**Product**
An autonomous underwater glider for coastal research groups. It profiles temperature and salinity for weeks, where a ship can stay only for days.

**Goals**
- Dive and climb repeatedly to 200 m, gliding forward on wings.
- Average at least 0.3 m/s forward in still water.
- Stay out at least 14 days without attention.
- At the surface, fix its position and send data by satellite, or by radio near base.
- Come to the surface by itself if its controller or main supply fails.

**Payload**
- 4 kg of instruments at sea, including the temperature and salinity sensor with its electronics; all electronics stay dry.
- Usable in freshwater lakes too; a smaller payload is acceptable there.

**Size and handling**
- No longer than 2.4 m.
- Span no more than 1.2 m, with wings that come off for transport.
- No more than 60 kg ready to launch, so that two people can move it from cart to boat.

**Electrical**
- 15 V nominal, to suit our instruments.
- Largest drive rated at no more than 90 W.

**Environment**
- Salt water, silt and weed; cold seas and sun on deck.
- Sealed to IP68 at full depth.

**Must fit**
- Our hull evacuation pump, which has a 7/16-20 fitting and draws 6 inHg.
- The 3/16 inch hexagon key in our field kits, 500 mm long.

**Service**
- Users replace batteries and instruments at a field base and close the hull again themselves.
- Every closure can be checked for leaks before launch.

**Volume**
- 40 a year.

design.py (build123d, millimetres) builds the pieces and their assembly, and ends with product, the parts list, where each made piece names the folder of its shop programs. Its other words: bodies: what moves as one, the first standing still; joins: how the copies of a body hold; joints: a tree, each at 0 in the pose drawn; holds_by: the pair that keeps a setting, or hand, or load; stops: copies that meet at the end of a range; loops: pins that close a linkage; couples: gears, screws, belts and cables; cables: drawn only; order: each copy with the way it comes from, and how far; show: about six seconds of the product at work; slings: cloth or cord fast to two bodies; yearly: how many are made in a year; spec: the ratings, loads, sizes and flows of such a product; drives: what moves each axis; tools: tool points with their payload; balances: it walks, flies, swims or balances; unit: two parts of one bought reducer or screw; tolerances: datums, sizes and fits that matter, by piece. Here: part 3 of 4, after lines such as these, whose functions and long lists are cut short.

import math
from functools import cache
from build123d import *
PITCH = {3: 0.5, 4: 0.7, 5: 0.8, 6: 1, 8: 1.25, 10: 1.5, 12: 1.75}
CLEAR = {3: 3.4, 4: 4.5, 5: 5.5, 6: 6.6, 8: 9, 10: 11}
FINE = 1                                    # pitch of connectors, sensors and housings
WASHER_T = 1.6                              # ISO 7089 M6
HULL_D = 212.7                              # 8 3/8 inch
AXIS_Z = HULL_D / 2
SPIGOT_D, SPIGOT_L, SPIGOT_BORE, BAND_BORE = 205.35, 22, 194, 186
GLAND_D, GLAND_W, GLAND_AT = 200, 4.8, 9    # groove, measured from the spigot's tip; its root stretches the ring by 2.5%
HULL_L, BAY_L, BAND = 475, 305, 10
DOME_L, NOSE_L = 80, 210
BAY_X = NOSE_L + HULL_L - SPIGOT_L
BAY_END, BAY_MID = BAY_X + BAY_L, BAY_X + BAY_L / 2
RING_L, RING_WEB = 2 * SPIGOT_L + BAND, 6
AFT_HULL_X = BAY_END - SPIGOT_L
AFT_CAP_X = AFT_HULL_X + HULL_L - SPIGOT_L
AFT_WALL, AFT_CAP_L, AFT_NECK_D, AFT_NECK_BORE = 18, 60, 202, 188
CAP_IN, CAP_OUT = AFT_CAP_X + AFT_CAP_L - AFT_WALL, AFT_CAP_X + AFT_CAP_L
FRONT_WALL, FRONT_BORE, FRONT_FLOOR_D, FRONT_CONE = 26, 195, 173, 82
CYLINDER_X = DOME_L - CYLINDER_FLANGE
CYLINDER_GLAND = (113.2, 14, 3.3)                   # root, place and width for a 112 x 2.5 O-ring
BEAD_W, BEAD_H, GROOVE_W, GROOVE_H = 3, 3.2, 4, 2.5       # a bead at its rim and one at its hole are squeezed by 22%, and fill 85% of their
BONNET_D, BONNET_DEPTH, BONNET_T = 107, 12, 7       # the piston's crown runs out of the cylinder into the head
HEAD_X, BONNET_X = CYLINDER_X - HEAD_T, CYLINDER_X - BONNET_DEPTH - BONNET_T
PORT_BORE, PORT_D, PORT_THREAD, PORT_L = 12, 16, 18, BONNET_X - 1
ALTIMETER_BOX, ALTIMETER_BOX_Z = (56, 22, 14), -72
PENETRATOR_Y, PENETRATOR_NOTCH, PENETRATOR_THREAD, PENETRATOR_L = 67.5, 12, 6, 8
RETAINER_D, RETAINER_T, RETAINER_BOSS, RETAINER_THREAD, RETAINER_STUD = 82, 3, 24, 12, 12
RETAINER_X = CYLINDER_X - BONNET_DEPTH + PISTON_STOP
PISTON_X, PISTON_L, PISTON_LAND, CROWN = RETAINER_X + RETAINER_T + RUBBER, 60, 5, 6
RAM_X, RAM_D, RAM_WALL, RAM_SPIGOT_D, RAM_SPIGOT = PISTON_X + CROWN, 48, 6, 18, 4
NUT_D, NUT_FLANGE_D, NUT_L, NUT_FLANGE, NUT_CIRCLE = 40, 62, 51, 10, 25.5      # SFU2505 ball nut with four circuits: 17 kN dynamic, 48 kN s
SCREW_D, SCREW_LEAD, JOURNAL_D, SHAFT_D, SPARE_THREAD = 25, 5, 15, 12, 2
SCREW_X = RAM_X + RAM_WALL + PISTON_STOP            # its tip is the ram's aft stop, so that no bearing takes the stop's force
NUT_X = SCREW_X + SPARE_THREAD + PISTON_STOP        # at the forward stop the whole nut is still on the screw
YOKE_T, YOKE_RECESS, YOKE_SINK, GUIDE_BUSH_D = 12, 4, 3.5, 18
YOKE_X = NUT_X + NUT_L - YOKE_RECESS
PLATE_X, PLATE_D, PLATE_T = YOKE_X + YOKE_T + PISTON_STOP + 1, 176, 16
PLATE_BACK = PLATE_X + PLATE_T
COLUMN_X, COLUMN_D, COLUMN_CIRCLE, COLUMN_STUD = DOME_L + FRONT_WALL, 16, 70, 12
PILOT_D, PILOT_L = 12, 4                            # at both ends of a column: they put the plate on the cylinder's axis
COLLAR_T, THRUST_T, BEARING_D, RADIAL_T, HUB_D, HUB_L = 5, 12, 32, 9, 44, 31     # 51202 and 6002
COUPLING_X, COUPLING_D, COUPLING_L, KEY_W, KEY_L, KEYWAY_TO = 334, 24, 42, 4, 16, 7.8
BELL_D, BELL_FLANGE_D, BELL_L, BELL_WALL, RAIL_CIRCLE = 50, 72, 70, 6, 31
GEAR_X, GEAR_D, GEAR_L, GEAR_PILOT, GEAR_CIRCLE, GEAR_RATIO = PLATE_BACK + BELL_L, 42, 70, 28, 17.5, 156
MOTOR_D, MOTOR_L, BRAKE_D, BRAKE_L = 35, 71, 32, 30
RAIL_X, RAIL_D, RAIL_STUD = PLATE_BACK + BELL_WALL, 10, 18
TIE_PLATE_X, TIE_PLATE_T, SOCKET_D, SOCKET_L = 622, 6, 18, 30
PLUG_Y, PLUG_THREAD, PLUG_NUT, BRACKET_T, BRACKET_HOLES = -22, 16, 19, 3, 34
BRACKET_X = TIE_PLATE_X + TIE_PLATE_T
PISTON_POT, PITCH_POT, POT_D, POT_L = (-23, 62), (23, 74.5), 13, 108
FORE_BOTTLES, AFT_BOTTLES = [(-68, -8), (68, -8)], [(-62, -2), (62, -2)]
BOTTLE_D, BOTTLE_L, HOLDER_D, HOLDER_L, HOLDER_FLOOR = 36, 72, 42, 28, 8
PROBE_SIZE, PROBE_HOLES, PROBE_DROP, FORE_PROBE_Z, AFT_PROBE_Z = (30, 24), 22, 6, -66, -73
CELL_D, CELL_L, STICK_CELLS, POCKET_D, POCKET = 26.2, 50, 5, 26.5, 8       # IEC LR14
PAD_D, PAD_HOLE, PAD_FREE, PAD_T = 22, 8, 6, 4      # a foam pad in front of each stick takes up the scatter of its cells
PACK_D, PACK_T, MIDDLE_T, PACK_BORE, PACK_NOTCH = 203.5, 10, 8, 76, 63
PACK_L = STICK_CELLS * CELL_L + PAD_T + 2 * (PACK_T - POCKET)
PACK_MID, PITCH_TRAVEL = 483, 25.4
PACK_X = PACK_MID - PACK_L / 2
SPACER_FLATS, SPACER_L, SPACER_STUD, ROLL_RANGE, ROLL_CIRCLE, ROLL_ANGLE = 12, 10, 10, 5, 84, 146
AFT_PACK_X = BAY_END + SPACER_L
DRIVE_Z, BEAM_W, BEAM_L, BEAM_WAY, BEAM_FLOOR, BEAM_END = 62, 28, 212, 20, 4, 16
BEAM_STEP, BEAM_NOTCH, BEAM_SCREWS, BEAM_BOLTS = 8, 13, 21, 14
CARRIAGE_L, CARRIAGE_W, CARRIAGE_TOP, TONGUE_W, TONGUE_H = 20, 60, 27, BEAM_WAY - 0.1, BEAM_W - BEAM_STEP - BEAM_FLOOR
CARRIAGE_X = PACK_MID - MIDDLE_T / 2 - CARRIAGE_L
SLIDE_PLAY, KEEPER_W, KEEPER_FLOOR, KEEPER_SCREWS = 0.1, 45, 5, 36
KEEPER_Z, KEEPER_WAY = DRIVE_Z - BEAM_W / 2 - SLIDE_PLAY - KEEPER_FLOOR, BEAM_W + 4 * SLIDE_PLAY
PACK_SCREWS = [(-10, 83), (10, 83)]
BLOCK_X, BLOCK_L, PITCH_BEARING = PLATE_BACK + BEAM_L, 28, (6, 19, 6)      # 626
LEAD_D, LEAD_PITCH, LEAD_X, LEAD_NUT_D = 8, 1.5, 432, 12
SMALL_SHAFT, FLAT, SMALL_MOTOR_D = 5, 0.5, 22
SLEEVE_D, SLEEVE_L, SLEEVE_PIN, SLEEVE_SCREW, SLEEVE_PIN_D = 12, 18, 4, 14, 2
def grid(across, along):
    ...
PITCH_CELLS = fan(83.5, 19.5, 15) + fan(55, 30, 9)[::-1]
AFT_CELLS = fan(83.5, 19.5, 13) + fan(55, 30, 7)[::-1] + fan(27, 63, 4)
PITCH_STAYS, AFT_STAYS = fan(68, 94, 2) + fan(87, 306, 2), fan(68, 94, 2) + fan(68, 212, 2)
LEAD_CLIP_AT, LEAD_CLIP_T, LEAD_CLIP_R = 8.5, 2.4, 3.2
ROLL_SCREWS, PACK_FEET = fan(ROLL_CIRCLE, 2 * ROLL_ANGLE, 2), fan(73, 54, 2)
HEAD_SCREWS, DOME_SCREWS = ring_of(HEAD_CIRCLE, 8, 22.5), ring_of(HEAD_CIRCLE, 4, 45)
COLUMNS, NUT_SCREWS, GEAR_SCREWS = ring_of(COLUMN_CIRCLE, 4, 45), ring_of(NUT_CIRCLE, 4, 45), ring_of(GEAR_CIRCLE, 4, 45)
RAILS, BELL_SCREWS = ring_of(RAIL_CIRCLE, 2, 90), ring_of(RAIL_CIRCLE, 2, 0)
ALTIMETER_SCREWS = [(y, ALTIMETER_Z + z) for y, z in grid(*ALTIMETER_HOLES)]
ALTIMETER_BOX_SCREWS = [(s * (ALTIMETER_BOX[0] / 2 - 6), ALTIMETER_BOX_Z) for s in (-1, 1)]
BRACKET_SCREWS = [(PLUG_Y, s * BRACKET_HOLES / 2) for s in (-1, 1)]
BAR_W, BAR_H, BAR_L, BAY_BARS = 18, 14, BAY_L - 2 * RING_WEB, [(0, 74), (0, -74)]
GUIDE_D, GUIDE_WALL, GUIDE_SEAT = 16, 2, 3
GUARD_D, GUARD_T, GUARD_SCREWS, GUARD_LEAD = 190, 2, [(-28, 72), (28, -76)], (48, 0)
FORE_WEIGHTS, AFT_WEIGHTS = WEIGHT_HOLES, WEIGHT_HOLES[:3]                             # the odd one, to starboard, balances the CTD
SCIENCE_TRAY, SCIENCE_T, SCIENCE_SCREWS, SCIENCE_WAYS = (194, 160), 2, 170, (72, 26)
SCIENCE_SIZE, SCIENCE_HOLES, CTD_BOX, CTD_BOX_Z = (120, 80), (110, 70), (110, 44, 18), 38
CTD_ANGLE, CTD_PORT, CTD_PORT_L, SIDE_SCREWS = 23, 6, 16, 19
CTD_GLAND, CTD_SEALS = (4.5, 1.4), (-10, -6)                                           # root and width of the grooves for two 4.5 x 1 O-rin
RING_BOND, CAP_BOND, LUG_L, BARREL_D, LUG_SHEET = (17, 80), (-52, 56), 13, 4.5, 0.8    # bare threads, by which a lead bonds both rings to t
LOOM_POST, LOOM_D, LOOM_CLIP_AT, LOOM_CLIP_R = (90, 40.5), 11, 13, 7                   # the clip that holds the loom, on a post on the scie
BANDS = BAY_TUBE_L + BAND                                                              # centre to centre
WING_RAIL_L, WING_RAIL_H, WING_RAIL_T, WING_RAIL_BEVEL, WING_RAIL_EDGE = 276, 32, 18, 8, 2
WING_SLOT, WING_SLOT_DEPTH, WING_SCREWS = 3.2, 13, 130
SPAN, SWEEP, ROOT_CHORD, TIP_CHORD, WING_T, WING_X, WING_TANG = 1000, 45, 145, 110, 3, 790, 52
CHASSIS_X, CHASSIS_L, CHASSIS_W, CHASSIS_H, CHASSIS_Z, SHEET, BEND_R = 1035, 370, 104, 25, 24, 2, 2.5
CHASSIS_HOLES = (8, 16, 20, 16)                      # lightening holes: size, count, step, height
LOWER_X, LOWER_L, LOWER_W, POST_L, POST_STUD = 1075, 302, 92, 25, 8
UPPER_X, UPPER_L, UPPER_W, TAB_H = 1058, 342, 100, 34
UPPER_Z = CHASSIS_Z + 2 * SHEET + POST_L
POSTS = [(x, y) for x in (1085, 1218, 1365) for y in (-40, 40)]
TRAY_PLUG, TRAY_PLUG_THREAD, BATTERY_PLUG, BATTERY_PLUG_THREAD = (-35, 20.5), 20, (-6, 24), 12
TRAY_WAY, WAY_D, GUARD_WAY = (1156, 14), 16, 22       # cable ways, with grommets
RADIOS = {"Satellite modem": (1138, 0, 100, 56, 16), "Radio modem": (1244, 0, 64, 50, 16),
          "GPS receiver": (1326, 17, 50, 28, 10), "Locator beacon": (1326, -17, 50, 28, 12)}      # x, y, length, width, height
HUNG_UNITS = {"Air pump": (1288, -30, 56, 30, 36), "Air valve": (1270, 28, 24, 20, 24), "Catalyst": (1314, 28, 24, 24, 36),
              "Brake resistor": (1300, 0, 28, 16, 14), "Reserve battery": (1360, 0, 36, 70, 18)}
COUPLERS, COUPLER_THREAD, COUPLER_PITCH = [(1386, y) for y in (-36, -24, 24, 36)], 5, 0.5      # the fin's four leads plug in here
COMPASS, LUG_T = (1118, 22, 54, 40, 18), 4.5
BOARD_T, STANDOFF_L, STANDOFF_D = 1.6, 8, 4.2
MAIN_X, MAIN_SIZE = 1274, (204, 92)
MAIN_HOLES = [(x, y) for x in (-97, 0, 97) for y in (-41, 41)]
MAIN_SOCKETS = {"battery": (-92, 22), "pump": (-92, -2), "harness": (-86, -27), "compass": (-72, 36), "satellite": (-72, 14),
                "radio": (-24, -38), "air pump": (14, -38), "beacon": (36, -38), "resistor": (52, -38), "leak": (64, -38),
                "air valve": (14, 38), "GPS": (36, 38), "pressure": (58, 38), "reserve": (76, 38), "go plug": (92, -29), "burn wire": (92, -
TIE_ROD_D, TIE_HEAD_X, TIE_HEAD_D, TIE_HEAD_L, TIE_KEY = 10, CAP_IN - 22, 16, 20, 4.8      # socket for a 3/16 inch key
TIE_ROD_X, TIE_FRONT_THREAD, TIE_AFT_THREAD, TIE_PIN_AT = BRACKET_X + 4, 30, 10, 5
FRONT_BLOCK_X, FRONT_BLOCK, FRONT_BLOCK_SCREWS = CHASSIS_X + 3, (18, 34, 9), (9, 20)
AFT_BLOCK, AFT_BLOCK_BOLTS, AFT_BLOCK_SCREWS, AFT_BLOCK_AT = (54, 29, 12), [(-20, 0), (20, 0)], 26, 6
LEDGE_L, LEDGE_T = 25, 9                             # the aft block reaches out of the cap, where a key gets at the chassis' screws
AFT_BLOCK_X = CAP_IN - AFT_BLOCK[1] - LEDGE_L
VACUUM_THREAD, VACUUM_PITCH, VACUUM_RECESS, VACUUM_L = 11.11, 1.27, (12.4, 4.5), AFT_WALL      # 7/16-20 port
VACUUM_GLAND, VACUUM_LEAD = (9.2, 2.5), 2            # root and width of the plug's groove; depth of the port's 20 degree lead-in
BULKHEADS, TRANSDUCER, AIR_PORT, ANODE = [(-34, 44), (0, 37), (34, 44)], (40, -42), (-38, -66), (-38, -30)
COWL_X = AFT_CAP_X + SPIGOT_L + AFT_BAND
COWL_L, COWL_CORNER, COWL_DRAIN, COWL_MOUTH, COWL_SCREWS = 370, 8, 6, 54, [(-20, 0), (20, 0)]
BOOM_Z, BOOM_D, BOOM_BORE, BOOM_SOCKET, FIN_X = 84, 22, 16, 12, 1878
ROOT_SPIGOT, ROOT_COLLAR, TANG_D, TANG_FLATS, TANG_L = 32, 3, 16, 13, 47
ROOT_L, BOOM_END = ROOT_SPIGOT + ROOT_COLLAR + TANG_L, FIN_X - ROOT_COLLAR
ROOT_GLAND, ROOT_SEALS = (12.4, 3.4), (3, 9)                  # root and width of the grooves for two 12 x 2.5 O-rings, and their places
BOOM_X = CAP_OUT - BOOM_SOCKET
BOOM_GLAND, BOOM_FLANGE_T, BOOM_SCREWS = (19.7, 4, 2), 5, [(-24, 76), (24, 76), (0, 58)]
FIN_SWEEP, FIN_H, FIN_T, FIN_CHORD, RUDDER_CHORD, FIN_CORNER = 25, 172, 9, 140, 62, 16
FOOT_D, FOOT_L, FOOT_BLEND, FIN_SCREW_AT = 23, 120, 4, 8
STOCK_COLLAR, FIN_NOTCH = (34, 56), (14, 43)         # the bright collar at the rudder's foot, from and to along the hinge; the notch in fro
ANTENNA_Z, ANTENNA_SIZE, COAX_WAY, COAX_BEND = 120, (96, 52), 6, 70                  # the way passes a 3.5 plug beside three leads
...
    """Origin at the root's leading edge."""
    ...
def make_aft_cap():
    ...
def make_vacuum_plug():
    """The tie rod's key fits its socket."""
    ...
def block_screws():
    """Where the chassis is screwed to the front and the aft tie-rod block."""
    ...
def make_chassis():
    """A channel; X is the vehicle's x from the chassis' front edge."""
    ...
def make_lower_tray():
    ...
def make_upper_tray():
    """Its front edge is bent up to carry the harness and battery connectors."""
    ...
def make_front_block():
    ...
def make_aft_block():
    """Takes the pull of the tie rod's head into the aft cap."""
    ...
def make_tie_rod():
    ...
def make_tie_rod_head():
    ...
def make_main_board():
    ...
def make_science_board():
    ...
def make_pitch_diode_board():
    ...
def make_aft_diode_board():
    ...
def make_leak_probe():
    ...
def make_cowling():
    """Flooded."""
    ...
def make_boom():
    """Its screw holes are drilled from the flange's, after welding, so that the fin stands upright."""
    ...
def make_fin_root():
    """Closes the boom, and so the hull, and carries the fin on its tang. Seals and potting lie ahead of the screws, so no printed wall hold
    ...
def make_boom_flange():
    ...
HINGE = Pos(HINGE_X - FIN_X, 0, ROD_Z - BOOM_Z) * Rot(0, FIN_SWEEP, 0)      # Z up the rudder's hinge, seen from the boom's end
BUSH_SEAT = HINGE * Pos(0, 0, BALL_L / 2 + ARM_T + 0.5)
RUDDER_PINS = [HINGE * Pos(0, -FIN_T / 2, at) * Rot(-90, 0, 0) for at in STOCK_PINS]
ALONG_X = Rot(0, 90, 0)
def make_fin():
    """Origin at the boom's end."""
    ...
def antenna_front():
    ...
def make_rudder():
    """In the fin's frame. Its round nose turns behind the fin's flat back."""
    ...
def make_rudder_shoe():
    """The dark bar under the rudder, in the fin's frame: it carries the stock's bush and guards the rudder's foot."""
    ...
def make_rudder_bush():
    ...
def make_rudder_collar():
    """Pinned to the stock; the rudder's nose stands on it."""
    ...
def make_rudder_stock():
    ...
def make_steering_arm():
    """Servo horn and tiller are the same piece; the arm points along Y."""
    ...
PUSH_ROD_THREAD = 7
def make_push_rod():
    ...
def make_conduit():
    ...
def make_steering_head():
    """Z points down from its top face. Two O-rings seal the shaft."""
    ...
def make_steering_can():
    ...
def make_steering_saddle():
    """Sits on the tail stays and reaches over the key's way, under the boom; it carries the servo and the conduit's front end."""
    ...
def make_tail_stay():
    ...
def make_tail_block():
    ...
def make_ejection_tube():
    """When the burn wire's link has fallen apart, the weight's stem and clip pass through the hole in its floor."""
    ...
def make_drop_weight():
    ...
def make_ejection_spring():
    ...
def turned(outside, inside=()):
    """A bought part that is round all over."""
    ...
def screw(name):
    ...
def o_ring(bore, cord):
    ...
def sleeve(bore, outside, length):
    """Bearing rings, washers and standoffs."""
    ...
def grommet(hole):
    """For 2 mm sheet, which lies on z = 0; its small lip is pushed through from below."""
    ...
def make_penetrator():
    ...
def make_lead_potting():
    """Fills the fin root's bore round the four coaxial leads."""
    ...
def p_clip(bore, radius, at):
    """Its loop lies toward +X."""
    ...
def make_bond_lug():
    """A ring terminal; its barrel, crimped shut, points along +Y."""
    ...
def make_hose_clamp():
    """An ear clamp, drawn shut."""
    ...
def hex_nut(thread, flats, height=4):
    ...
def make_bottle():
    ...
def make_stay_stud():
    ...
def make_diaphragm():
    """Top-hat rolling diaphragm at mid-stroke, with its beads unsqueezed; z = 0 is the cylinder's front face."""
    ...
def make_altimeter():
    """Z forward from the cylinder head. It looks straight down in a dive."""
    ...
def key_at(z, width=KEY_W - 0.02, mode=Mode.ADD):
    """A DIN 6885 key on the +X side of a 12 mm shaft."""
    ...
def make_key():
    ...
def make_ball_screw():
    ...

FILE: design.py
def make_ball_nut():
    with BuildPart() as nut:
        revolve(stepped([(NUT_D, NUT_L - NUT_FLANGE), (NUT_FLANGE_D, NUT_L)], [(SCREW_D + 0.1, NUT_L)]), Axis.Z)
        with top(NUT_L, NUT_SCREWS):
            drilled(CLEAR[6], NUT_FLANGE)
    return nut.part


def make_gearhead():
    with BuildPart() as case:
        revolve(Pos(0, 0, -2) * stepped([(GEAR_PILOT, 2), (GEAR_D, GEAR_L + 2)], [(SHAFT_D + 0.05, 16), (34, GEAR_L - 4), (8, GEAR_L + 2)]), Axis.Z)
        with bottom(0, GEAR_SCREWS):
            drilled(4, 8)
    return case.part


def make_gearhead_output():
    """Shaft with its key, and the planet carriers."""
    with BuildPart() as output:
        revolve(Pos(0, 0, -26) * stepped([(SHAFT_D - 0.02, 40.1), (33, GEAR_L + 19.9)], [(0, GEAR_L + 8), (7, GEAR_L + 19.9)], edge=0.3), Axis.Z)
        key_at(-16)
    return output.part


def flatted(length, flat_from, flat_length):
    """A 5 mm shaft with a flat toward +Y."""
    rod(SMALL_SHAFT - 0.04, length)
    with top(flat_from, [(0, SMALL_SHAFT - FLAT)]):
        Box(SMALL_SHAFT, SMALL_SHAFT, flat_length, align=ON_BASE, mode=Mode.SUBTRACT)


def make_lead_screw():
    thread, (journal, _, width) = BLOCK_X - LEAD_X, PITCH_BEARING
    with BuildPart() as lead:
        revolve(stepped([(LEAD_D, thread), (journal, thread + width - 0.2), (SMALL_SHAFT - 0.02, thread + width + 8.5)], edge=0.3), Axis.Z)
        with facing((0, 1, 0), (0, SMALL_SHAFT / 2, thread + width + SLEEVE_PIN)):
            drilled(SLEEVE_PIN_D, SMALL_SHAFT)
    return lead.part


def make_pitch_motor():
    with BuildPart() as motor:
        Box(BEAM_W, BEAM_W, 4, align=ON_BASE)
        revolve(Pos(0, 0, -1.5) * stepped([(BEAM_NOTCH - 0.05, 2), (SMALL_MOTOR_D, 65.5)]), Axis.Z)
        with bottom(-1.5):
            drilled(SMALL_SHAFT, 17)
        with top(4, grid(BEAM_SCREWS, BEAM_SCREWS)):
            drilled(CLEAR[3], 4)
    return motor.part


def make_motor_shaft(length, flat):
    with BuildPart() as shaft:
        flatted(length, 0, flat)
    return shaft.part


def make_cell_stick():
    """Five C cells, tab-welded in series and sleeved; two sticks make one 15 V string."""
    with BuildPart() as stick:
        rod(CELL_D, STICK_CELLS * CELL_L)
        for k in range(1, STICK_CELLS):
            revolve(groove(CELL_D - 3, CELL_D + 1, k * CELL_L - 0.75, 1.5), Axis.Z, mode=Mode.SUBTRACT)
    return stick.part


def module(length, width, height, screws=None):
    """A cased unit with two M3 threads in its base."""
    with BuildPart() as case:
        with BuildSketch():
            RectangleRounded(length, width, 2)
        extrude(amount=height)
        with bottom(0, end_screws(0, 0, screws or length)):
            drilled(3, 6)
    return case.part


def hung_unit(length, width, height):
    """A unit that hangs by two lugs with M3 threads."""
    with BuildPart() as unit:
        with BuildSketch():
            RectangleRounded(length, width, min(length, width, height) / 2 - 4)
        extrude(amount=height)
        with BuildSketch():
            SlotCenterToCenter(length + 8, 8)
        extrude(amount=LUG_T)
        with top(LUG_T, lug_screws(0, 0, length)):
            drilled(3, LUG_T)
    return unit.part


def hex_post(d, flats, length, stud):
    with BuildPart() as post:
        with BuildSketch():
            RegularPolygon(flats / 2, 6, major_radius=False)
        extrude(amount=length)
        Cylinder(d / 2, stud, align=UNDER)
        with top(length):
            drilled(d, 9)
    return post.part


def make_ctd():
    """Flow-through CTD on its base; X along the hull, Z outward from the hull's skin."""
    with BuildPart() as ctd:
        with top(-2):
            Box(BANDS + 12, SIDE_SCREWS + 9, 7, align=ON_BASE)
        with top(-AXIS_Z):
            Cylinder(AXIS_Z, 2 * BANDS, rotation=(0, 90, 0), mode=Mode.SUBTRACT)
        with top(5, [(-92, 0), (72, 0)]):
            Box(34, 24, 26, align=ON_BASE)
        chamfer(ctd.edges().filter_by(Axis.Y).group_by(Axis.Z)[-1], 7)
        with Locations(Pos(-118, 0, 19) * ALONG_X):
            rod(15, 216)
            rod(7, 216, Mode.SUBTRACT)
        with top(1, [(-BANDS / 2, 0)]):
            Cylinder(CTD_PORT / 2 - 0.02, 17, align=UNDER)
        for at in CTD_SEALS:
            revolve(Pos(-BANDS / 2, 0) * groove(CTD_GLAND[0], CTD_PORT + 1, at, CTD_GLAND[1]), Axis((-BANDS / 2, 0, 0), (0, 0, 1)), mode=Mode.SUBTRACT)
        with top(5, grid(BANDS, SIDE_SCREWS)):
            drilled(CLEAR[4], 7)
    return ctd.part


def make_bladder():
    """Welded film, drawn full. Z aft; it wraps round the bottom of the cowling."""
    with BuildPart() as bladder:
        section = Plane.XZ * wrapped([(81, 17, 17), (75, BLADDER_L - 9, 9)])
        revolve(Rot(0, 0, 270 - BLADDER_WRAP / 2) * section, Axis.Z, BLADDER_WRAP)
        with top(-STUB_L, [AIR_PORT]):
            rod(9, STUB_L + 5)
            rod(6, STUB_L + 4, Mode.SUBTRACT)
    return bladder.part


def make_rod_end():
    """The eye of a plastic rod end; its shank points along +X."""
    with BuildPart() as eye:
        Cylinder(6.5, 3.5)
        with Locations(Pos(6, 0, 0) * ALONG_X):
            rod(6.5, ROD_END_L - 6)
        with Locations(Pos(ROD_END_L, 0, 0) * ALONG_X):
            drilled(3, PUSH_ROD_THREAD + 1)
        Sphere(4.02, mode=Mode.SUBTRACT)
    return eye.part


def make_rod_end_ball():
    with BuildPart() as ball:
        Sphere(4)
        Cylinder(2.1, BALL_L)
        Cylinder(1.55, BALL_L, mode=Mode.SUBTRACT)
    return ball.part


def make_e_clip():
    with BuildPart() as clip:
        with BuildSketch():
            Circle(CLIP_D / 2)
            Circle(CLIP_GROOVE / 2, mode=Mode.SUBTRACT)
            Rectangle(CLIP_D, 5.8, align=(Align.MIN, Align.CENTER), mode=Mode.SUBTRACT)
        extrude(amount=CLIP_T)
    return clip.part


def make_antenna():
    with BuildPart() as antenna:
        Box(ANTENNA_SIZE[0], BOARD_T + 0.4, ANTENNA_SIZE[1] + 0.4, align=(Align.MIN, Align.CENTER, Align.CENTER))
    return antenna.part


# ================================================================ places in the vehicle
def heading(x, y, z):
    """A direction of the vehicle, in the product's frame."""
    return [y, -x, z]


AFT, FORE, STARBOARD, PORT, ABOVE, BELOW = (heading(*v) for v in ((1, 0, 0), (-1, 0, 0), (0, 1, 0), (0, -1, 0), (0, 0, 1), (0, 0, -1)))


def spot(x, y=0, z=0):
    return heading(x, y, AXIS_Z + z)


def aft(x, y=0, z=0):
    """The piece's Z points aft."""
    return Location(Plane(spot(x, y, z), x_dir=STARBOARD, z_dir=AFT))


def fore(x, y=0, z=0):
    """The piece's Z points forward."""
    return Location(Plane(spot(x, y, z), x_dir=PORT, z_dir=FORE))


def up(x, y=0, z=0):
    return Location(Plane(spot(x, y, z), x_dir=AFT, z_dir=ABOVE))


def down(x, y=0, z=0):
    return up(x, y, z) * Rot(180, 0, 0)


def each(way, x, points, piece):
    return [way(x, y, z) * piece for y, z in points]


def across(way, z, points, piece):
    return [way(x, y, z) * piece for x, y in points]


RAIL_PLACES = [up(BAY_MID, -AXIS_Z) * Rot(90, 0, 0), up(BAY_MID, AXIS_Z) * Rot(0, 0, 180) * Rot(90, 0, 0)]
CTD_PLACE = up(BAY_MID) * Rot(90 + CTD_ANGLE, 0, 0) * Pos(0, 0, AXIS_Z)
SCIENCE_PLACE = up(BAY_MID, BAR_W / 2) * Rot(-90, 0, 0)
LOOM_PLACE = SCIENCE_PLACE * Pos(LOOM_POST[0], -LOOM_POST[1]) * Rot(180, 0, -90)      # Z to port, X down
BOND_PLACES = [aft(x, -RING_BOND[0], RING_BOND[1]) * Rot(0, 0, 180) for x in (BAY_X + RING_WEB, BAY_END)] + [fore(CAP_IN, *CAP_BOND)]
FIN_PLACE = up(FIN_X, 0, BOOM_Z)
HINGE_PLACE = FIN_PLACE * HINGE
ROD_PLACE = up(SERVO_X, ARM_R, ROD_Z) * Rot(0, 0, -ROD_SKEW)      # X along the push rod, from the front ball
HORN_PLACE, TILLER_PLACE = up(SERVO_X, SERVO_Y, SERVO_Z + 0.5) * Rot(0, 0, 180), HINGE_PLACE * Pos(0, 0, BALL_L / 2) * Rot(0, 0, 180)
MAIN_Z, FLANGE_Z = UPPER_Z + STANDOFF_L, CHASSIS_Z + CHASSIS_HOLES[3]
FLANGE_WAYS = [(MAIN_X + x, math.copysign(1, y)) for x, y in (MAIN_SOCKETS[name] for name in ("radio", "beacon", "GPS"))]
SLEEVE_X, PLUG_X = BLOCK_X + PITCH_BEARING[2], BRACKET_X + BRACKET_T - 15
TRAY_AT, BATTERY_AT = ((y, UPPER_Z + z) for y, z in (TRAY_PLUG, BATTERY_PLUG))
SET_FROM = SMALL_SHAFT / 2 - FLAT + 4                             # a small set screw's top, from the shaft's axis
PACK_ENDS = (PACK_X + PACK_L, AFT_PACK_X + PACK_L)
CLIP_PLACE = aft(PACK_ENDS[0] + BOARD_T, *PITCH_STAYS[0]) * Rot(0, 0, math.degrees(math.atan2(*PITCH_STAYS[0][::-1])))
ROOT_X, COUPLER_Z, COUPLER_L = BOOM_END - ROOT_SPIGOT, UPPER_Z + SHEET - 10, 18

HULL_SEALS = [NOSE_L + SPIGOT_L - GLAND_AT - GLAND_W / 2, BAY_X + GLAND_AT + GLAND_W / 2, BAY_X + RING_L - GLAND_AT - GLAND_W / 2,
              BAY_END - RING_L + GLAND_AT + GLAND_W / 2, BAY_END - GLAND_AT - GLAND_W / 2, AFT_CAP_X + GLAND_AT + GLAND_W / 2]

if __name__ == "__main__":
    hull, column, frame_rail, holder = make_hull_tube(), make_column(), make_frame_rail(), make_bottle_holder()
    end_plate, stick, short_stay, long_stay = make_pitch_end_plate(), make_cell_stick(), make_short_stay(), make_long_stay()
    wing, weight_bar, arm, eye, ball = make_wing(), make_weight_bar(), make_steering_arm(), make_rod_end(), make_rod_end_ball()
    probe, bush, washer = make_leak_probe(), sleeve(COLUMN_D + 0.2, GUIDE_BUSH_D + 0.08, YOKE_T), sleeve(6.4, 12, WASHER_T)
    bottle, penetrator, pad = make_bottle(), make_penetrator(), sleeve(PAD_HOLE, PAD_D, PAD_FREE)
    barb = 10 + AFT_WALL + BARB_L
    bulkhead = turned([(12, AFT_WALL + 6), (17, AFT_WALL + 11), (14, AFT_WALL + 30)])
    assembly = Compound(children=[
        # nose and buoyancy pump
        aft(DOME_L) * make_forward_cap(),  # Forward cap-1
        aft(0) * make_nose_dome(),  # Nose dome-1
        *each(fore, HEAD_X - 5, DOME_SCREWS, screw("Dome screw")),  # Dome screw
        aft(CYLINDER_X) * make_cylinder(),  # Cylinder-1
        aft(CYLINDER_X + CYLINDER_GLAND[1] + CYLINDER_GLAND[2] / 2) * o_ring(112, 2.5),  # Cylinder seal-1
        aft(BONNET_X) * make_cylinder_head(),  # Cylinder head-1
        *each(fore, HEAD_X, HEAD_SCREWS, screw("Head screw")),  # Head screw
        aft(BONNET_X - PORT_L) * make_port_tube(),  # Port tube-1
        fore(BONNET_X) * make_altimeter(),  # Altimeter-1
        *each(fore, BONNET_X - 4, ALTIMETER_SCREWS, screw("Altimeter screw")),  # Altimeter screw
        fore(DOME_L + PENETRATOR_L, PENETRATOR_Y) * penetrator,  # Penetrator-1
        aft(CYLINDER_X) * make_diaphragm(),  # Rolling diaphragm-1
        aft(RETAINER_X) * make_retainer(),  # Retainer-1
        aft(PISTON_X) * make_piston(),  # Piston-1
        aft(RAM_X - RAM_SPIGOT) * make_ram(),  # Ram-1
        aft(NUT_X) * make_ball_nut(),  # Ball nut-1
        aft(SCREW_X) * make_ball_screw(),  # Ball screw-1
        aft(YOKE_X) * make_guide_yoke(),  # Guide yoke-1
        *each(aft, YOKE_X, COLUMNS[1::2], bush),  # Guide bush
        *each(aft, YOKE_X + YOKE_T - YOKE_SINK, NUT_SCREWS, screw("Yoke screw")),  # Yoke screw
        *each(aft, COLUMN_X - PILOT_L - COLUMN_STUD, COLUMNS, column),  # Column
        aft(PLATE_X) * make_bearing_plate(),  # Bearing plate-1
        *each(aft, PLATE_BACK, COLUMNS, screw("Column screw")),  # Column screw
        aft(PLATE_X - COLLAR_T) * make_thrust_collar(),  # Thrust collar-1
        aft(PLATE_X) * sleeve(JOURNAL_D, BEARING_D - 0.2, 8.4),  # Thrust shaft washer-1
        aft(PLATE_X + 8.4) * sleeve(17, BEARING_D, THRUST_T - 8.4),  # Thrust housing washer-1
        aft(PLATE_X + HUB_L - RADIAL_T) * sleeve(JOURNAL_D, 20.4, RADIAL_T),  # Pump bearing inner-1
        aft(PLATE_X + HUB_L - RADIAL_T) * sleeve(20.5, BEARING_D, RADIAL_T),  # Pump bearing outer-1
        aft(PLATE_X + HUB_L) * turned([(20, 1), (25, 5)], [(JOURNAL_D, 5)]),  # Lock nut-1
        aft(COUPLING_X + 10) * make_key(),  # Screw key-1
        aft(COUPLING_X) * make_pump_coupling(),  # Pump coupling-1
        aft(COUPLING_X + 10, -COUPLING_D / 2) * Rot(0, -90, 0) * screw("Coupling set screw"),  # Coupling set screw-1
        aft(PLATE_BACK) * make_motor_bell(),  # Motor bell-1
        *each(aft, RAIL_X, BELL_SCREWS, screw("Bell screw")),  # Bell screw
        aft(GEAR_X) * make_gearhead(),  # Pump gearhead-1
        aft(GEAR_X) * make_gearhead_output(),  # Gearhead output-1
        aft(GEAR_X + GEAR_L) * turned([(MOTOR_D, MOTOR_L)], [(6.05, 6), (27, MOTOR_L - 8), (6.05, MOTOR_L)]),  # Pump motor-1
        aft(GEAR_X + GEAR_L - 16) * turned([(6, 22.1), (26, MOTOR_L + 7.9), (6, MOTOR_L + 36)]),  # Pump rotor-1
        aft(GEAR_X + GEAR_L + MOTOR_L) * turned([(BRAKE_D, BRAKE_L)], [(6.2, BRAKE_L - 8), (0, BRAKE_L)]),  # Pump brake-1
        *each(fore, GEAR_X - BELL_WALL, GEAR_SCREWS, screw("Gearhead screw")),  # Gearhead screw
        *each(aft, RAIL_X - RAIL_STUD, RAILS, frame_rail),  # Frame rail
        aft(TIE_PLATE_X) * make_tie_rod_plate(),  # Tie rod plate-1
        *each(aft, BRACKET_X, RAILS, screw("Tie plate screw")),  # Tie plate screw
        aft(BRACKET_X, PLUG_Y) * make_connector_bracket(),  # Connector bracket-1
        *each(aft, BRACKET_X + BRACKET_T, BRACKET_SCREWS, screw("Bracket screw")),  # Bracket screw
        aft(PLUG_X, PLUG_Y) * turned([(PLUG_THREAD, 15), (20, 27), (15, 36)]),  # Pump connector-1
        fore(BRACKET_X, PLUG_Y) * hex_nut(PLUG_THREAD, PLUG_NUT),  # Pump connector nut-1
        aft(PLATE_BACK - 10, *PISTON_POT) * turned([(8, 10), (POT_D, POT_L + 10)], [(4.1, POT_L), (0, POT_L + 10)]),  # Piston pot-1
        aft(YOKE_X + 2, *PISTON_POT) * turned([(4, POT_L + 4)]),  # Piston pot rod-1
        *each(fore, PLATE_X, FORE_BOTTLES, holder),  # Bottle holder
        *each(fore, CAP_IN, AFT_BOTTLES, holder),  # Bottle holder
        *each(fore, PLATE_X - 4, FORE_BOTTLES, screw("Holder screw")),  # Holder screw
        *each(fore, CAP_IN - 4, AFT_BOTTLES, screw("Holder screw")),  # Holder screw
        *each(fore, PLATE_X - HOLDER_FLOOR, FORE_BOTTLES, bottle),  # Fore ballast bottle
        *each(fore, CAP_IN - HOLDER_FLOOR, AFT_BOTTLES, bottle),  # Aft ballast bottle
        aft(COLUMN_X, 0, FORE_PROBE_Z - PROBE_DROP) * probe,  # Leak probe-1
        *each(aft, COLUMN_X + BOARD_T, probe_screws(FORE_PROBE_Z), screw("Board screw")),  # Board screw
        fore(PLATE_X, 0, ALTIMETER_BOX_Z) * module(*ALTIMETER_BOX),  # Altimeter module-1
        *each(aft, PLATE_BACK, ALTIMETER_BOX_SCREWS, screw("Altimeter module screw")),  # Altimeter module screw
        # pitch drive
        aft(PLATE_BACK, 0, DRIVE_Z) * make_pitch_beam(),  # Pitch beam-1
        *[fore(PLATE_X, 0, DRIVE_Z + s * BEAM_BOLTS / 2) * screw("Beam screw") for s in (-1, 1)],  # Beam screw
        aft(CARRIAGE_X, 0, DRIVE_Z) * make_pitch_carriage(),  # Pitch carriage-1
        aft(CARRIAGE_X, 0, DRIVE_Z) * turned([(LEAD_NUT_D, CARRIAGE_L), (LEAD_NUT_D + 4, CARRIAGE_L + 3)], [(LEAD_D + 0.3, CARRIAGE_L + 3)]),  # Lead nut-1
        up(CARRIAGE_X + CARRIAGE_L / 2, 0, KEEPER_Z) * make_carriage_keeper(),  # Carriage keeper-1
        *[down(CARRIAGE_X + CARRIAGE_L / 2, s * KEEPER_SCREWS / 2, KEEPER_Z) * screw("Keeper screw") for s in (-1, 1)],  # Keeper screw
        up(CARRIAGE_X + CARRIAGE_L / 2, 0, DRIVE_Z + LEAD_NUT_D / 2 + 12) * screw("Nut lock screw"),  # Nut lock screw-1
        aft(LEAD_X, 0, DRIVE_Z) * make_lead_screw(),  # Lead screw-1
        aft(BLOCK_X, 0, DRIVE_Z) * make_pitch_bearing_block(),  # Pitch bearing block-1
        aft(BLOCK_X, 0, DRIVE_Z) * sleeve(PITCH_BEARING[0], 10, PITCH_BEARING[2]),  # Pitch bearing inner-1
        aft(BLOCK_X, 0, DRIVE_Z) * sleeve(10.1, *PITCH_BEARING[1:]),  # Pitch bearing outer-1
        aft(SLEEVE_X, 0, DRIVE_Z) * make_pitch_coupling(),  # Pitch coupling-1
        up(SLEEVE_X + SLEEVE_PIN, 0, DRIVE_Z - SLEEVE_D / 2) * turned([(SLEEVE_PIN_D, SLEEVE_D)]),  # Coupling pin-1
        up(SLEEVE_X + SLEEVE_SCREW, 0, DRIVE_Z + SET_FROM) * screw("Small set screw"),  # Small set screw
        aft(BLOCK_X + BLOCK_L, 0, DRIVE_Z) * make_pitch_motor(),  # Pitch motor-1
        aft(BLOCK_X + BLOCK_L - 13, 0, DRIVE_Z) * make_motor_shaft(28, 9),  # Pitch motor shaft-1
        *[aft(BLOCK_X + BLOCK_L + 4, y, DRIVE_Z + z) * screw("Pitch motor screw") for y, z in grid(BEAM_SCREWS, BEAM_SCREWS)],  # Pitch motor screw
        aft(PLATE_BACK - 10, *PITCH_POT) * turned([(8, 10), (POT_D, POT_L + 10)], [(0, 20), (4.1, POT_L + 10)]),  # Pitch pot-1
        aft(CARRIAGE_X - 80, *PITCH_POT) * turned([(4, 90)]),  # Pitch pot rod-1
        # pitch battery
        aft(PACK_X) * end_plate,  # Pitch end plate-1
        fore(PACK_X + PACK_L) * end_plate,  # Pitch end plate-2
        aft(PACK_MID - MIDDLE_T / 2) * make_pitch_middle_plate(),  # Pitch middle plate-1
        *each(aft, PACK_X + PACK_T - POCKET + PAD_T, PITCH_CELLS, stick),  # Cell stick
        *each(aft, PACK_X + PACK_T - POCKET, PITCH_CELLS, pad),  # Cell pad
        *each(aft, PACK_X + PACK_T, PITCH_STAYS, short_stay),  # Short stay
        *each(aft, PACK_MID + MIDDLE_T / 2, PITCH_STAYS, short_stay),  # Short stay
        *each(aft, PACK_MID + 15, PITCH_STAYS, make_stay_stud()),  # Stay stud
        *each(fore, PACK_X, PITCH_STAYS, screw("Stay screw")),  # Stay screw
        aft(PACK_ENDS[0]) * make_pitch_diode_board(),  # Pitch diode board-1
        CLIP_PLACE * p_clip(4, LEAD_CLIP_R, LEAD_CLIP_AT),  # Lead clip-1
        CLIP_PLACE * Pos(0, 0, LEAD_CLIP_T) * screw("Stay screw"),  # Stay screw
        *each(aft, PACK_ENDS[0] + BOARD_T, PITCH_STAYS[1:], screw("Stay screw")),  # Stay screw
        *each(aft, PACK_MID + MIDDLE_T / 2, PACK_SCREWS, screw("Pack screw")),  # Pack screw
        # aft battery
        aft(AFT_PACK_X) * make_aft_pack_front_plate(),  # Aft pack front plate-1
        fore(AFT_PACK_X + PACK_L) * make_aft_pack_rear_plate(),  # Aft pack rear plate-1
        *each(aft, AFT_PACK_X + PACK_T - POCKET + PAD_T, AFT_CELLS, stick),  # Cell stick
        *each(aft, AFT_PACK_X + PACK_T - POCKET, AFT_CELLS, pad),  # Cell pad
        *each(aft, AFT_PACK_X + PACK_T, AFT_STAYS, long_stay),  # Long stay
        *each(fore, AFT_PACK_X, AFT_STAYS, screw("Stay screw")),  # Stay screw
        aft(PACK_ENDS[1]) * make_aft_diode_board(),  # Aft diode board-1
        *each(aft, PACK_ENDS[1] + BOARD_T, AFT_STAYS, screw("Stay screw")),  # Stay screw
        *each(aft, BAY_END - RING_WEB, ROLL_SCREWS + PACK_FEET, make_pack_spacer()),  # Pack spacer
        *each(aft, AFT_PACK_X + PACK_T, ROLL_SCREWS, washer),  # Roll washer
        *each(aft, AFT_PACK_X + PACK_T + WASHER_T, ROLL_SCREWS, screw("Roll screw")),  # Roll screw
        # hull and science bay
        aft(NOSE_L) * hull,  # Hull tube-1
        aft(AFT_HULL_X) * hull,  # Hull tube-2
        aft(BAY_X + SPIGOT_L + BAND) * make_bay_tube(),  # Bay tube-1
        aft(BAY_X) * make_front_ring(),  # Front ring-1
        fore(BAY_END) * make_aft_ring(),  # Aft ring-1
        *[aft(x) * o_ring(GLAND_D, 3.5) for x in HULL_SEALS],  # Hull seal
        *each(aft, BAY_X + RING_WEB, BAY_BARS, make_bay_bar()),  # Bay bar
        *each(fore, BAY_X, BAY_BARS, screw("Bar screw")),  # Bar screw
        *each(aft, BAY_END, BAY_BARS, screw("Bay bolt")),  # Bay bolt
        aft(BAY_X + RING_WEB - GUIDE_SEAT + 0.2) * make_guide_tube(),  # Guide tube-1
        aft(BAY_END - RING_WEB) * make_rod_funnel(),  # Rod funnel-1
        aft(BAY_X - GUARD_T) * make_guard_plate(),  # Guard plate-1
        aft(BAY_X - GUARD_T, *GUARD_LEAD) * grommet(GUARD_WAY),  # Guard grommet-1
        *each(fore, BAY_X - GUARD_T, GUARD_SCREWS, screw("Guard screw")),  # Guard screw
        *each(aft, BAY_X + RING_WEB, FORE_WEIGHTS, weight_bar),  # Weight bar
        *each(fore, BAY_END - RING_WEB, AFT_WEIGHTS, weight_bar),  # Weight bar
        *each(fore, BAY_X, FORE_WEIGHTS, screw("Weight screw")),  # Weight screw
        *each(aft, BAY_END, AFT_WEIGHTS, screw("Weight screw")),  # Weight screw
        SCIENCE_PLACE * make_science_tray(),  # Science tray-1
        *[SCIENCE_PLACE * Pos(s * SCIENCE_WAYS[0], -SCIENCE_WAYS[1]) * grommet(WAY_D) for s in (-1, 1)],  # Tray grommet
        *[SCIENCE_PLACE * Pos(*p, SCIENCE_T) * screw("Tray screw") for p in grid(SCIENCE_SCREWS, 2 * BAY_BARS[0][1])],  # Tray screw
        *[SCIENCE_PLACE * Pos(*p) * sleeve(3, STANDOFF_D, STANDOFF_L) for p in grid(*SCIENCE_HOLES)],  # Standoff
        SCIENCE_PLACE * Pos(0, 0, STANDOFF_L) * make_science_board(),  # Science board-1
        *[SCIENCE_PLACE * Pos(*p, STANDOFF_L + BOARD_T) * screw("Board screw") for p in grid(*SCIENCE_HOLES)],  # Board screw
        SCIENCE_PLACE * Pos(0, -CTD_BOX_Z) * Rot(180, 0, 0) * module(*CTD_BOX, CTD_BOX[0] - 20),  # CTD electronics-1
        *[SCIENCE_PLACE * Pos(*p, SCIENCE_T) * screw("Module screw") for p in end_screws(0, -CTD_BOX_Z, CTD_BOX[0] - 20)],  # Module screw
        CTD_PLACE * make_ctd(),  # CTD-1
        *[CTD_PLACE * Pos(-BANDS / 2, 0, at + CTD_GLAND[1] / 2) * o_ring(4.5, 1) for at in CTD_SEALS],  # CTD seal
        *[CTD_PLACE * Pos(*p, 5) * screw("CTD screw") for p in grid(BANDS, SIDE_SCREWS)],  # CTD screw
        # wings
        RAIL_PLACES[0] * make_wing_rail(),  # Wing rail-1
        RAIL_PLACES[1] * make_starboard_wing_rail(),  # Starboard wing rail-1
        *[place * Pos(*p, WING_RAIL_T - 6) * screw("Rail screw") for place in RAIL_PLACES for p in grid(BANDS, SIDE_SCREWS)],  # Rail screw
        down(WING_X, -AXIS_Z - WING_RAIL_T) * wing,  # Wing-1
        up(WING_X, AXIS_Z + WING_RAIL_T) * wing,  # Wing-2
        *[up(BAY_MID + x, y, WING_RAIL_H / 2) * screw("Wing screw") for y, x in grid(HULL_D + 2 * WING_RAIL_T - WING_SLOT_DEPTH, WING_SCREWS)],  # Wing screw
        # aft cap and chassis
        aft(AFT_CAP_X) * make_aft_cap(),  # Aft cap-1
        aft(CAP_OUT - VACUUM_L) * make_vacuum_plug(),  # Vacuum plug-1
        aft(CAP_OUT - VACUUM_LEAD - VACUUM_GLAND[1] / 2) * o_ring(8.9, 1.9),  # Plug seal-1
        *each(aft, CAP_IN - 6, BULKHEADS, bulkhead),  # Bulkhead connector
        fore(CAP_IN + 14, *TRANSDUCER) * turned([(10, 14), (22, 56)], [(3, 12), (0, 56)]),  # Pressure transducer-1
        aft(CAP_IN - 10, *AIR_PORT) * turned([(6, 10), (10, AFT_WALL + 10), (15, AFT_WALL + 15), (6.2, barb - 4), (6.8, barb)], [(3, barb)]),  # Air fitting-1
        aft(CAP_OUT - 10, *ANODE) * turned([(5, 10), (19, 35)]),  # Anode-1
        fore(CAP_IN, 0, AFT_PROBE_Z - PROBE_DROP) * probe,  # Leak probe-2
        *each(fore, CAP_IN - BOARD_T, probe_screws(AFT_PROBE_Z), screw("Board screw")),  # Board screw
        up(CHASSIS_X, 0, CHASSIS_Z) * make_chassis(),  # Chassis-1
        *[up(x, side * CHASSIS_W / 2, FLANGE_Z) * Rot(side * 90, 0, 0) * grommet(CHASSIS_HOLES[0]) for x, side in FLANGE_WAYS],  # Chassis grommet
        aft(FRONT_BLOCK_X) * make_front_block(),  # Front block-1
        aft(AFT_BLOCK_X) * make_aft_block(),  # Aft block-1
        *across(up, CHASSIS_Z + SHEET, block_screws()[0], screw("Front block screw")),  # Front block screw
        *across(up, CHASSIS_Z + SHEET, block_screws()[1], screw("Aft block screw")),  # Aft block screw
        *each(fore, AFT_BLOCK_X + LEDGE_L, AFT_BLOCK_BOLTS, screw("Chassis bolt")),  # Chassis bolt
        aft(TIE_ROD_X) * make_tie_rod(),  # Tie rod-1
        aft(TIE_HEAD_X) * make_tie_rod_head(),  # Tie rod head-1
        aft(TIE_HEAD_X + TIE_PIN_AT, -7) * ALONG_X * turned([(3, 14)]),  # Tie rod pin-1
        up(LOWER_X, 0, CHASSIS_Z + SHEET) * make_lower_tray(),  # Lower tray-1
        up(*RADIOS["Satellite modem"][:2], CHASSIS_Z + 2 * SHEET) * module(*RADIOS["Satellite modem"][2:]),  # Satellite modem-1
        up(*RADIOS["Radio modem"][:2], CHASSIS_Z + 2 * SHEET) * module(*RADIOS["Radio modem"][2:]),  # Radio modem-1
        up(*RADIOS["GPS receiver"][:2], CHASSIS_Z + 2 * SHEET) * module(*RADIOS["GPS receiver"][2:]),  # GPS receiver-1
        up(*RADIOS["Locator beacon"][:2], CHASSIS_Z + 2 * SHEET) * module(*RADIOS["Locator beacon"][2:]),  # Locator beacon-1
        *across(down, CHASSIS_Z + SHEET, RADIO_SCREWS, screw("Module screw")),  # Module screw
        down(*HUNG_UNITS["Air pump"][:2], CHASSIS_Z) * hung_unit(*HUNG_UNITS["Air pump"][2:]),  # Air pump-1
        down(*HUNG_UNITS["Air valve"][:2], CHASSIS_Z) * hung_unit(*HUNG_UNITS["Air valve"][2:]),  # Air valve-1
        down(*HUNG_UNITS["Catalyst"][:2], CHASSIS_Z) * hung_unit(*HUNG_UNITS["Catalyst"][2:]),  # Catalyst-1
        down(*HUNG_UNITS["Brake resistor"][:2], CHASSIS_Z) * hung_unit(*HUNG_UNITS["Brake resistor"][2:]),  # Brake resistor-1
        down(*HUNG_UNITS["Reserve battery"][:2], CHASSIS_Z) * hung_unit(*HUNG_UNITS["Reserve battery"][2:]),  # Reserve battery-1
        *across(up, CHASSIS_Z + SHEET, HUNG_SCREWS, screw("Module screw")),  # Module screw
        *across(up, CHASSIS_Z + 2 * SHEET, POSTS, hex_post(4, 7, POST_L, POST_STUD)),  # Tray post
        *across(down, CHASSIS_Z, POSTS, hex_nut(4, 7, 3.2)),  # Tray nut
        up(UPPER_X, 0, UPPER_Z) * make_upper_tray(),  # Upper tray-1
        up(*TRAY_WAY, UPPER_Z) * grommet(WAY_D),  # Tray grommet
        *across(up, UPPER_Z + SHEET, POSTS, screw("Tray screw")),  # Tray screw
        *[up(MAIN_X + x, y, UPPER_Z) * sleeve(3, STANDOFF_D, STANDOFF_L) for x, y in MAIN_HOLES],  # Standoff
        up(MAIN_X, 0, MAIN_Z) * make_main_board(),  # Main board-1
        up(MAIN_X, 0, MAIN_Z + BOARD_T) * turned([(6, 3)]),  # Vacuum sensor-1
        *[up(MAIN_X + x, y, MAIN_Z + BOARD_T) * screw("Board screw") for x, y in MAIN_HOLES],  # Board screw
        up(*COMPASS[:2], UPPER_Z + SHEET) * module(*COMPASS[2:]),  # Attitude sensor-1
        *across(down, UPPER_Z, end_screws(*COMPASS), screw("Module screw")),  # Module screw
        fore(UPPER_X + 12, *TRAY_AT) * turned([(TRAY_PLUG_THREAD, 12), (25, 24), (20, 32)]),  # Tray connector-1
        aft(UPPER_X + SHEET, *TRAY_AT) * hex_nut(TRAY_PLUG_THREAD, 24),  # Tray connector nut-1
        fore(UPPER_X + 12, *BATTERY_AT) * turned([(BATTERY_PLUG_THREAD, 12), (16, 24), (11, 32)]),  # Battery connector-1
        aft(UPPER_X + SHEET, *BATTERY_AT) * hex_nut(BATTERY_PLUG_THREAD, 15),  # Battery connector nut-1
        *across(up, COUPLER_Z, COUPLERS, turned([(3.5, 4), (COUPLER_THREAD, 10), (7, 12), (3.5, COUPLER_L)])),  # Antenna coupler
        *across(down, UPPER_Z, COUPLERS, hex_nut(COUPLER_THREAD, 7, 2.5)),  # Antenna coupler nut
        # the loom's clip, and the bonding lead's lugs
        LOOM_PLACE * hex_post(4, 7, POST_L, POST_STUD),  # Tray post-7
        LOOM_PLACE * Pos(0, 0, -SCIENCE_T - 3.2) * hex_nut(4, 7, 3.2),  # Tray nut-7
        LOOM_PLACE * Pos(0, 0, POST_L) * p_clip(LOOM_D, LOOM_CLIP_R, LOOM_CLIP_AT),  # Loom clip-1
        LOOM_PLACE * Pos(0, 0, POST_L + LEAD_CLIP_T) * screw("Tray screw"),  # Tray screw-11
        *[place * make_bond_lug() for place in BOND_PLACES],  # Bond lug
        *[place * Pos(0, 0, LUG_SHEET) * screw("Bond screw") for place in BOND_PLACES],  # Bond screw
        # boom, fin and steering
        aft(BOOM_X, 0, BOOM_Z) * make_boom(),  # Boom-1
        aft(CAP_OUT, 0, BOOM_Z) * make_boom_flange(),  # Boom flange-1
        aft(BOOM_X + BOOM_GLAND[1] + 1, 0, BOOM_Z) * o_ring(19.5, 1.5),  # Boom seal-1
        *each(aft, CAP_OUT + BOOM_FLANGE_T, BOOM_SCREWS, screw("Boom screw")),  # Boom screw
        FIN_PLACE * make_fin(),  # Fin-1
        FIN_PLACE * Pos(antenna_front(), 0, ANTENNA_Z) * make_antenna(),  # Antenna-1
        aft(ROOT_X, 0, BOOM_Z) * make_fin_root(),  # Fin root-1
        aft(ROOT_X, 0, BOOM_Z) * make_lead_potting(),  # Lead potting-1
        *[aft(ROOT_X + at + ROOT_GLAND[1] / 2, 0, BOOM_Z) * o_ring(12, 2.5) for at in ROOT_SEALS],  # Fin seal
        *[up(BOOM_END - FIN_SCREW_AT, s * BOOM_D / 2, BOOM_Z) * Rot(-s * 90, 0, 0) * screw("Fin screw") for s in (1, -1)],  # Fin screw
        FIN_PLACE * make_rudder(),  # Rudder-1
        FIN_PLACE * make_rudder_shoe(),  # Rudder shoe-1
        FIN_PLACE * BUSH_SEAT * make_rudder_bush(),  # Rudder bush-1
        HINGE_PLACE * Pos(0, 0, STOCK_COLLAR[0]) * make_rudder_collar(),  # Rudder collar-1
        HINGE_PLACE * Pos(0, 0, BALL_L / 2) * make_rudder_stock(),  # Rudder stock-1

        *[FIN_PLACE * place * Pos(0, 0, 0.5) * turned([(RUDDER_PIN_D, FIN_T - 1)]) for place in RUDDER_PINS],  # Rudder pin
        HORN_PLACE * arm,  # Steering arm-1
        TILLER_PLACE * arm,  # Steering arm-2
        *[place * Pos(0, -SET_FROM, ARM_T / 2) * Rot(90, 0, 0) * screw("Small set screw") for place in (HORN_PLACE, TILLER_PLACE)],  # Small set screw
        up(SERVO_X, ARM_R, ROD_Z) * ball,  # Rod end ball-1
        HINGE_PLACE * Pos(0, -ARM_R) * ball,  # Rod end ball-2
        up(SERVO_X, ARM_R, ROD_Z + BALL_L / 2) * screw("Rod end screw"),  # Rod end screw-1
        HINGE_PLACE * Pos(0, -ARM_R, -BALL_L / 2) * Rot(180, 0, 0) * screw("Rod end screw"),  # Rod end screw-2
        ROD_PLACE * eye,  # Rod end-1
        ROD_PLACE * Pos(ROD_SPAN, 0) * Rot(0, 0, 180) * eye,  # Rod end-2
        ROD_PLACE * Pos(ROD_END_L - PUSH_ROD_THREAD, 0) * ALONG_X * make_push_rod(),  # Push rod-1
        up(CONDUIT_X, rod_y(CONDUIT_X), ROD_Z) * Rot(0, 0, -ROD_SKEW) * ALONG_X * make_conduit(),  # Conduit-1
        down(SERVO_X, SERVO_Y, SERVO_Z) * make_steering_head(),  # Steering head-1
        down(SERVO_X, SERVO_Y, SERVO_Z - SERVO_HEAD) * make_steering_can(),  # Steering can-1
        down(SERVO_X, SERVO_Y, SERVO_Z - SERVO_HEAD + 8) * turned([(12, 8), (SMALL_MOTOR_D, 60)], [(SMALL_SHAFT, 22), (0, 60)]),  # Steering motor-1
        HORN_PLACE * Pos(0, 0, ARM_T) * Rot(180, 0, 0) * make_motor_shaft(42, ARM_T),  # Steering motor shaft-1
        *[up(SERVO_X, SERVO_Y, SERVO_Z - at - 1) * o_ring(4.8, 1.5) for at in SHAFT_GLANDS],  # Shaft seal
        up(SERVO_X, SERVO_Y, SERVO_Z - SERVO_HEAD - 3.5) * o_ring(27.5, 1.5),  # Can seal-1
        down(SERVO_X, SERVO_Y, SERVO_Z - SERVO_HEAD - CAN_L + PENETRATOR_L) * penetrator,  # Penetrator-2
        *[up(SERVO_X + x, SERVO_Y + y, SERVO_Z - 6) * turned([(3, 12)]) for x, y in STOP_PINS],  # Stop pin
        aft(SADDLE_X) * make_steering_saddle(),  # Steering saddle-1
        *each(aft, SADDLE_X + SADDLE_T, SADDLE_SCREWS, screw("Saddle screw")),  # Saddle screw
        *[up(SADDLE_X + SADDLE_T / 2, y - TAIL_STAY_D / 2 - 5, z) * Rot(90, 0, 0) * screw("Saddle set screw") for y, z in TAIL_STAYS],  # Saddle set screw
        # inside the cowling
        *each(aft, CAP_OUT - TAIL_STAY_STUD, TAIL_STAYS, make_tail_stay()),  # Tail stay
        aft(TAIL_BLOCK_X) * make_tail_block(),  # Tail block-1
        *each(aft, TAIL_BLOCK_X + TAIL_BLOCK_T, TAIL_STAYS, washer),  # Tail block washer
        *each(aft, TAIL_BLOCK_X + TAIL_BLOCK_T + WASHER_T, TAIL_STAYS, screw("Tail block screw")),  # Tail block screw
        aft(EJECTOR_X, 0, DROP_Z) * make_ejection_tube(),  # Ejection tube-1
        aft(EJECTOR_X + EJECTOR_FLOOR, 0, DROP_Z) * make_ejection_spring(),  # Ejection spring-1
        aft(EJECTOR_X + EJECTOR_FLOOR + SPRING_L - DROP_STEM, 0, DROP_Z) * make_drop_weight(),  # Drop weight-1
        aft(EJECTOR_X - LINK_L, 0, DROP_Z) * turned([(LINK_D, LINK_L)], [(STEM_D + 0.2, LINK_L)]),  # Burn wire-1
        aft(EJECTOR_X - LINK_L - CLIP_T, 0, DROP_Z) * make_e_clip(),  # Weight clip-1
        aft(TAIL_BLOCK_X - 3, 0, GO_PLUG_Z) * turned([(12, TAIL_BLOCK_T + 3), (16, TAIL_BLOCK_T + 11), (9.25, TAIL_BLOCK_T + 23)]),  # Power socket-1
        aft(TAIL_BLOCK_X + TAIL_BLOCK_T + 8, 0, GO_PLUG_Z) * turned([(15, 22), (11, 34), (15, 55)], [(9, 12.5), (0, 55)]),  # Go plug-1
        aft(BLADDER_X) * make_bladder(),  # Air bladder-1
        aft(BLADDER_X - STUB_L + 2, *AIR_PORT) * Rot(0, 0, 150) * make_hose_clamp(),  # Hose clamp-1
        aft(COWL_X) * make_cowling(),  # Cowling-1
        *each(aft, TAIL_BLOCK_X + TAIL_BLOCK_T, COWL_SCREWS, hex_post(5, 8, COWL_POST_L, COWL_POST_STUD)),  # Cowling post
        *each(aft, COWL_X + COWL_L, COWL_SCREWS, screw("Cowling screw")),  # Cowling screw
    ])

# ================================================================ the product
def made(name, material, finish, *threads, **more):
    return {name: {"folder": name.lower().replace(" ", "_"), "material": material, "finish": finish, **({"threads": list(threads)} if threads else {}), **more}}


def bought(name, what, finish, grams, *threads, **more):
    return {name: {"bought": what, "finish": finish, "grams": grams, **({"threads": list(threads)} if threads else {}), **more}}


def male(d, start, end, pitch=None, at=(0, 0)):
    return {"male": True, "d": d, "pitch": pitch or PITCH[d], "from": [*at, start], "to": [*at, end]}


def female(d, start, end, pitch=None, at=(0, 0)):
    return {**male(d, start, end, pitch, at), "male": False}


def base_threads(length):
    return [female(3, 0, 6, at=p) for p in end_screws(0, 0, length)]


def lug_threads(unit):
    return [female(3, 0, LUG_T, at=p) for p in lug_screws(0, 0, HUNG_UNITS[unit][2])]


def copies(name, first, last=None):
    """Copies first to last; with one number, the first so many."""
    return [f"{name}-{k}" for k in (range(first, last + 1) if last else range(1, first + 1))]


ALU, SHEET_ALU, STAINLESS, ACETAL = "aluminium 6061-T6", "aluminium 5052-H32", "stainless steel 316", "acetal (POM)"
YELLOW, BLACK, BRIGHT, STEEL = "#f2e03a paint", "black anodised aluminium", "aluminium", "stainless steel"
DARK, WHITE, RUBBERY = "black plastic", "white plastic", "black rubber"
PUMP_MOTOR = "DC motor 15 V 90 W with planetary gearbox 156:1 and latching brake"
PITCH_MOTOR, RUDDER_MOTOR = "geared DC motor 22 mm 15 V 3 W 100 rpm", "geared DC motor 22 mm 15 V 1 W 2 rpm with potentiometer"
BALL_SCREW, LEAD_SCREW = "ball screw SFU2505 with flanged four-circuit nut, end machined", "lead screw Tr8x1.5 with screw-in bronze nut, end machined"
THRUST, ROD_END = "thrust ball bearing 51202", "plastic rod end M3, 30 degrees"
PISTON_SENSOR, PITCH_SENSOR = "linear potentiometer 10k 80 mm, nose mount", "linear potentiometer 10k 60 mm, tail mount"

PIECES = {
    **made("Nose dome", "PA12", DARK),
    **made("Forward cap", ALU, BLACK, *[female(10, FRONT_WALL - PILOT_L - 0.5, FRONT_WALL - PILOT_L - COLUMN_STUD - 2, at=p) for p in COLUMNS]),
    **made("Cylinder", ALU, BLACK),
    **made("Cylinder head", ALU, BLACK, female(PORT_THREAD, 0, BONNET_T, FINE)),
    **made("Port tube", ACETAL, DARK, male(PORT_THREAD, PORT_L + 2, PORT_L + BONNET_T - 0.5, FINE)),
    **made("Retainer", ALU, BLACK, male(RETAINER_THREAD, RETAINER_T + GROOVE_H + relief_width(FINE), RETAINER_T + RETAINER_STUD, FINE)),
    **made("Piston", ALU, BLACK),
    **made("Ram", ALU, BRIGHT, female(RETAINER_THREAD, 0, RAM_SPIGOT + RAM_WALL, FINE)),
    **made("Guide yoke", ALU, BRIGHT),
    **made("Column", ALU, BRIGHT, male(10, 0, COLUMN_STUD - 3)),
    **made("Bearing plate", ALU, BRIGHT, *[female(6, 0, PLATE_T, at=p) for p in RAILS]),
    **made("Thrust collar", "alloy steel 42CrMo4", "blackened steel"),
    **made("Pump coupling", "steel C45", "blackened steel"),
    **made("Motor bell", ALU, BRIGHT),
    **made("Frame rail", ALU, BRIGHT, male(6, 0, RAIL_STUD - 4)),
    **made("Tie rod plate", "stainless steel 303", STEEL, female(TIE_ROD_D, 10, SOCKET_L)),
    **made("Connector bracket", SHEET_ALU, BRIGHT),
    **made("Bottle holder", ACETAL, DARK),
    **made("Pitch beam", ALU, BRIGHT),
    **made("Pitch carriage", ACETAL, WHITE),
    **made("Carriage keeper", ACETAL, WHITE),
    **made("Pitch bearing block", ALU, BRIGHT),
    **made("Pitch coupling", "stainless steel 303", STEEL),
    **made("Pitch end plate", ACETAL, DARK),
    **made("Pitch middle plate", ACETAL, DARK),
    **made("Aft pack front plate", ACETAL, DARK),
    **made("Aft pack rear plate", ACETAL, DARK),
    **made("Short stay", ALU, BRIGHT),
    **made("Long stay", ALU, BRIGHT),
    **made("Pack spacer", "stainless steel 303", STEEL, male(SPACER_STUD, 0, RING_WEB - relief_width(FINE), FINE)),
    **made("Hull tube", ALU, YELLOW, inside=BRIGHT),
    **made("Bay tube", ALU, YELLOW, inside=BRIGHT),
    **made("Front ring", ALU, BLACK),
    **made("Aft ring", ALU, BLACK, *[female(SPACER_STUD, 0, RING_WEB, FINE, p) for p in ROLL_SCREWS + PACK_FEET]),
    **made("Rod funnel", ACETAL, WHITE),
    **made("Bay bar", ALU, BRIGHT),
    **made("Guide tube", "PVC", "grey plastic"),
    **made("Guard plate", SHEET_ALU, BRIGHT),
    **made("Weight bar", "free-cutting steel 11SMnPb30", "zinc steel"),
    **made("Science tray", SHEET_ALU, BRIGHT),
    **made("Wing rail", ACETAL, DARK),
    **made("Starboard wing rail", ACETAL, DARK),
    **made("Wing", SHEET_ALU, "#161c38 paint"),
    **made("Aft cap", ALU, BLACK, female(VACUUM_THREAD, AFT_CAP_L - AFT_WALL, AFT_CAP_L - VACUUM_RECESS[1], VACUUM_PITCH),
           *[female(8, AFT_CAP_L, AFT_CAP_L - TAIL_STAY_STUD - 1, at=p) for p in TAIL_STAYS]),
    **made("Vacuum plug", ACETAL, "#c8b48c plastic", male(VACUUM_THREAD, 0, VACUUM_L - VACUUM_RECESS[1], VACUUM_PITCH)),
    **made("Chassis", SHEET_ALU, BRIGHT),
    **made("Lower tray", SHEET_ALU, BRIGHT),
    **made("Upper tray", SHEET_ALU, BRIGHT),
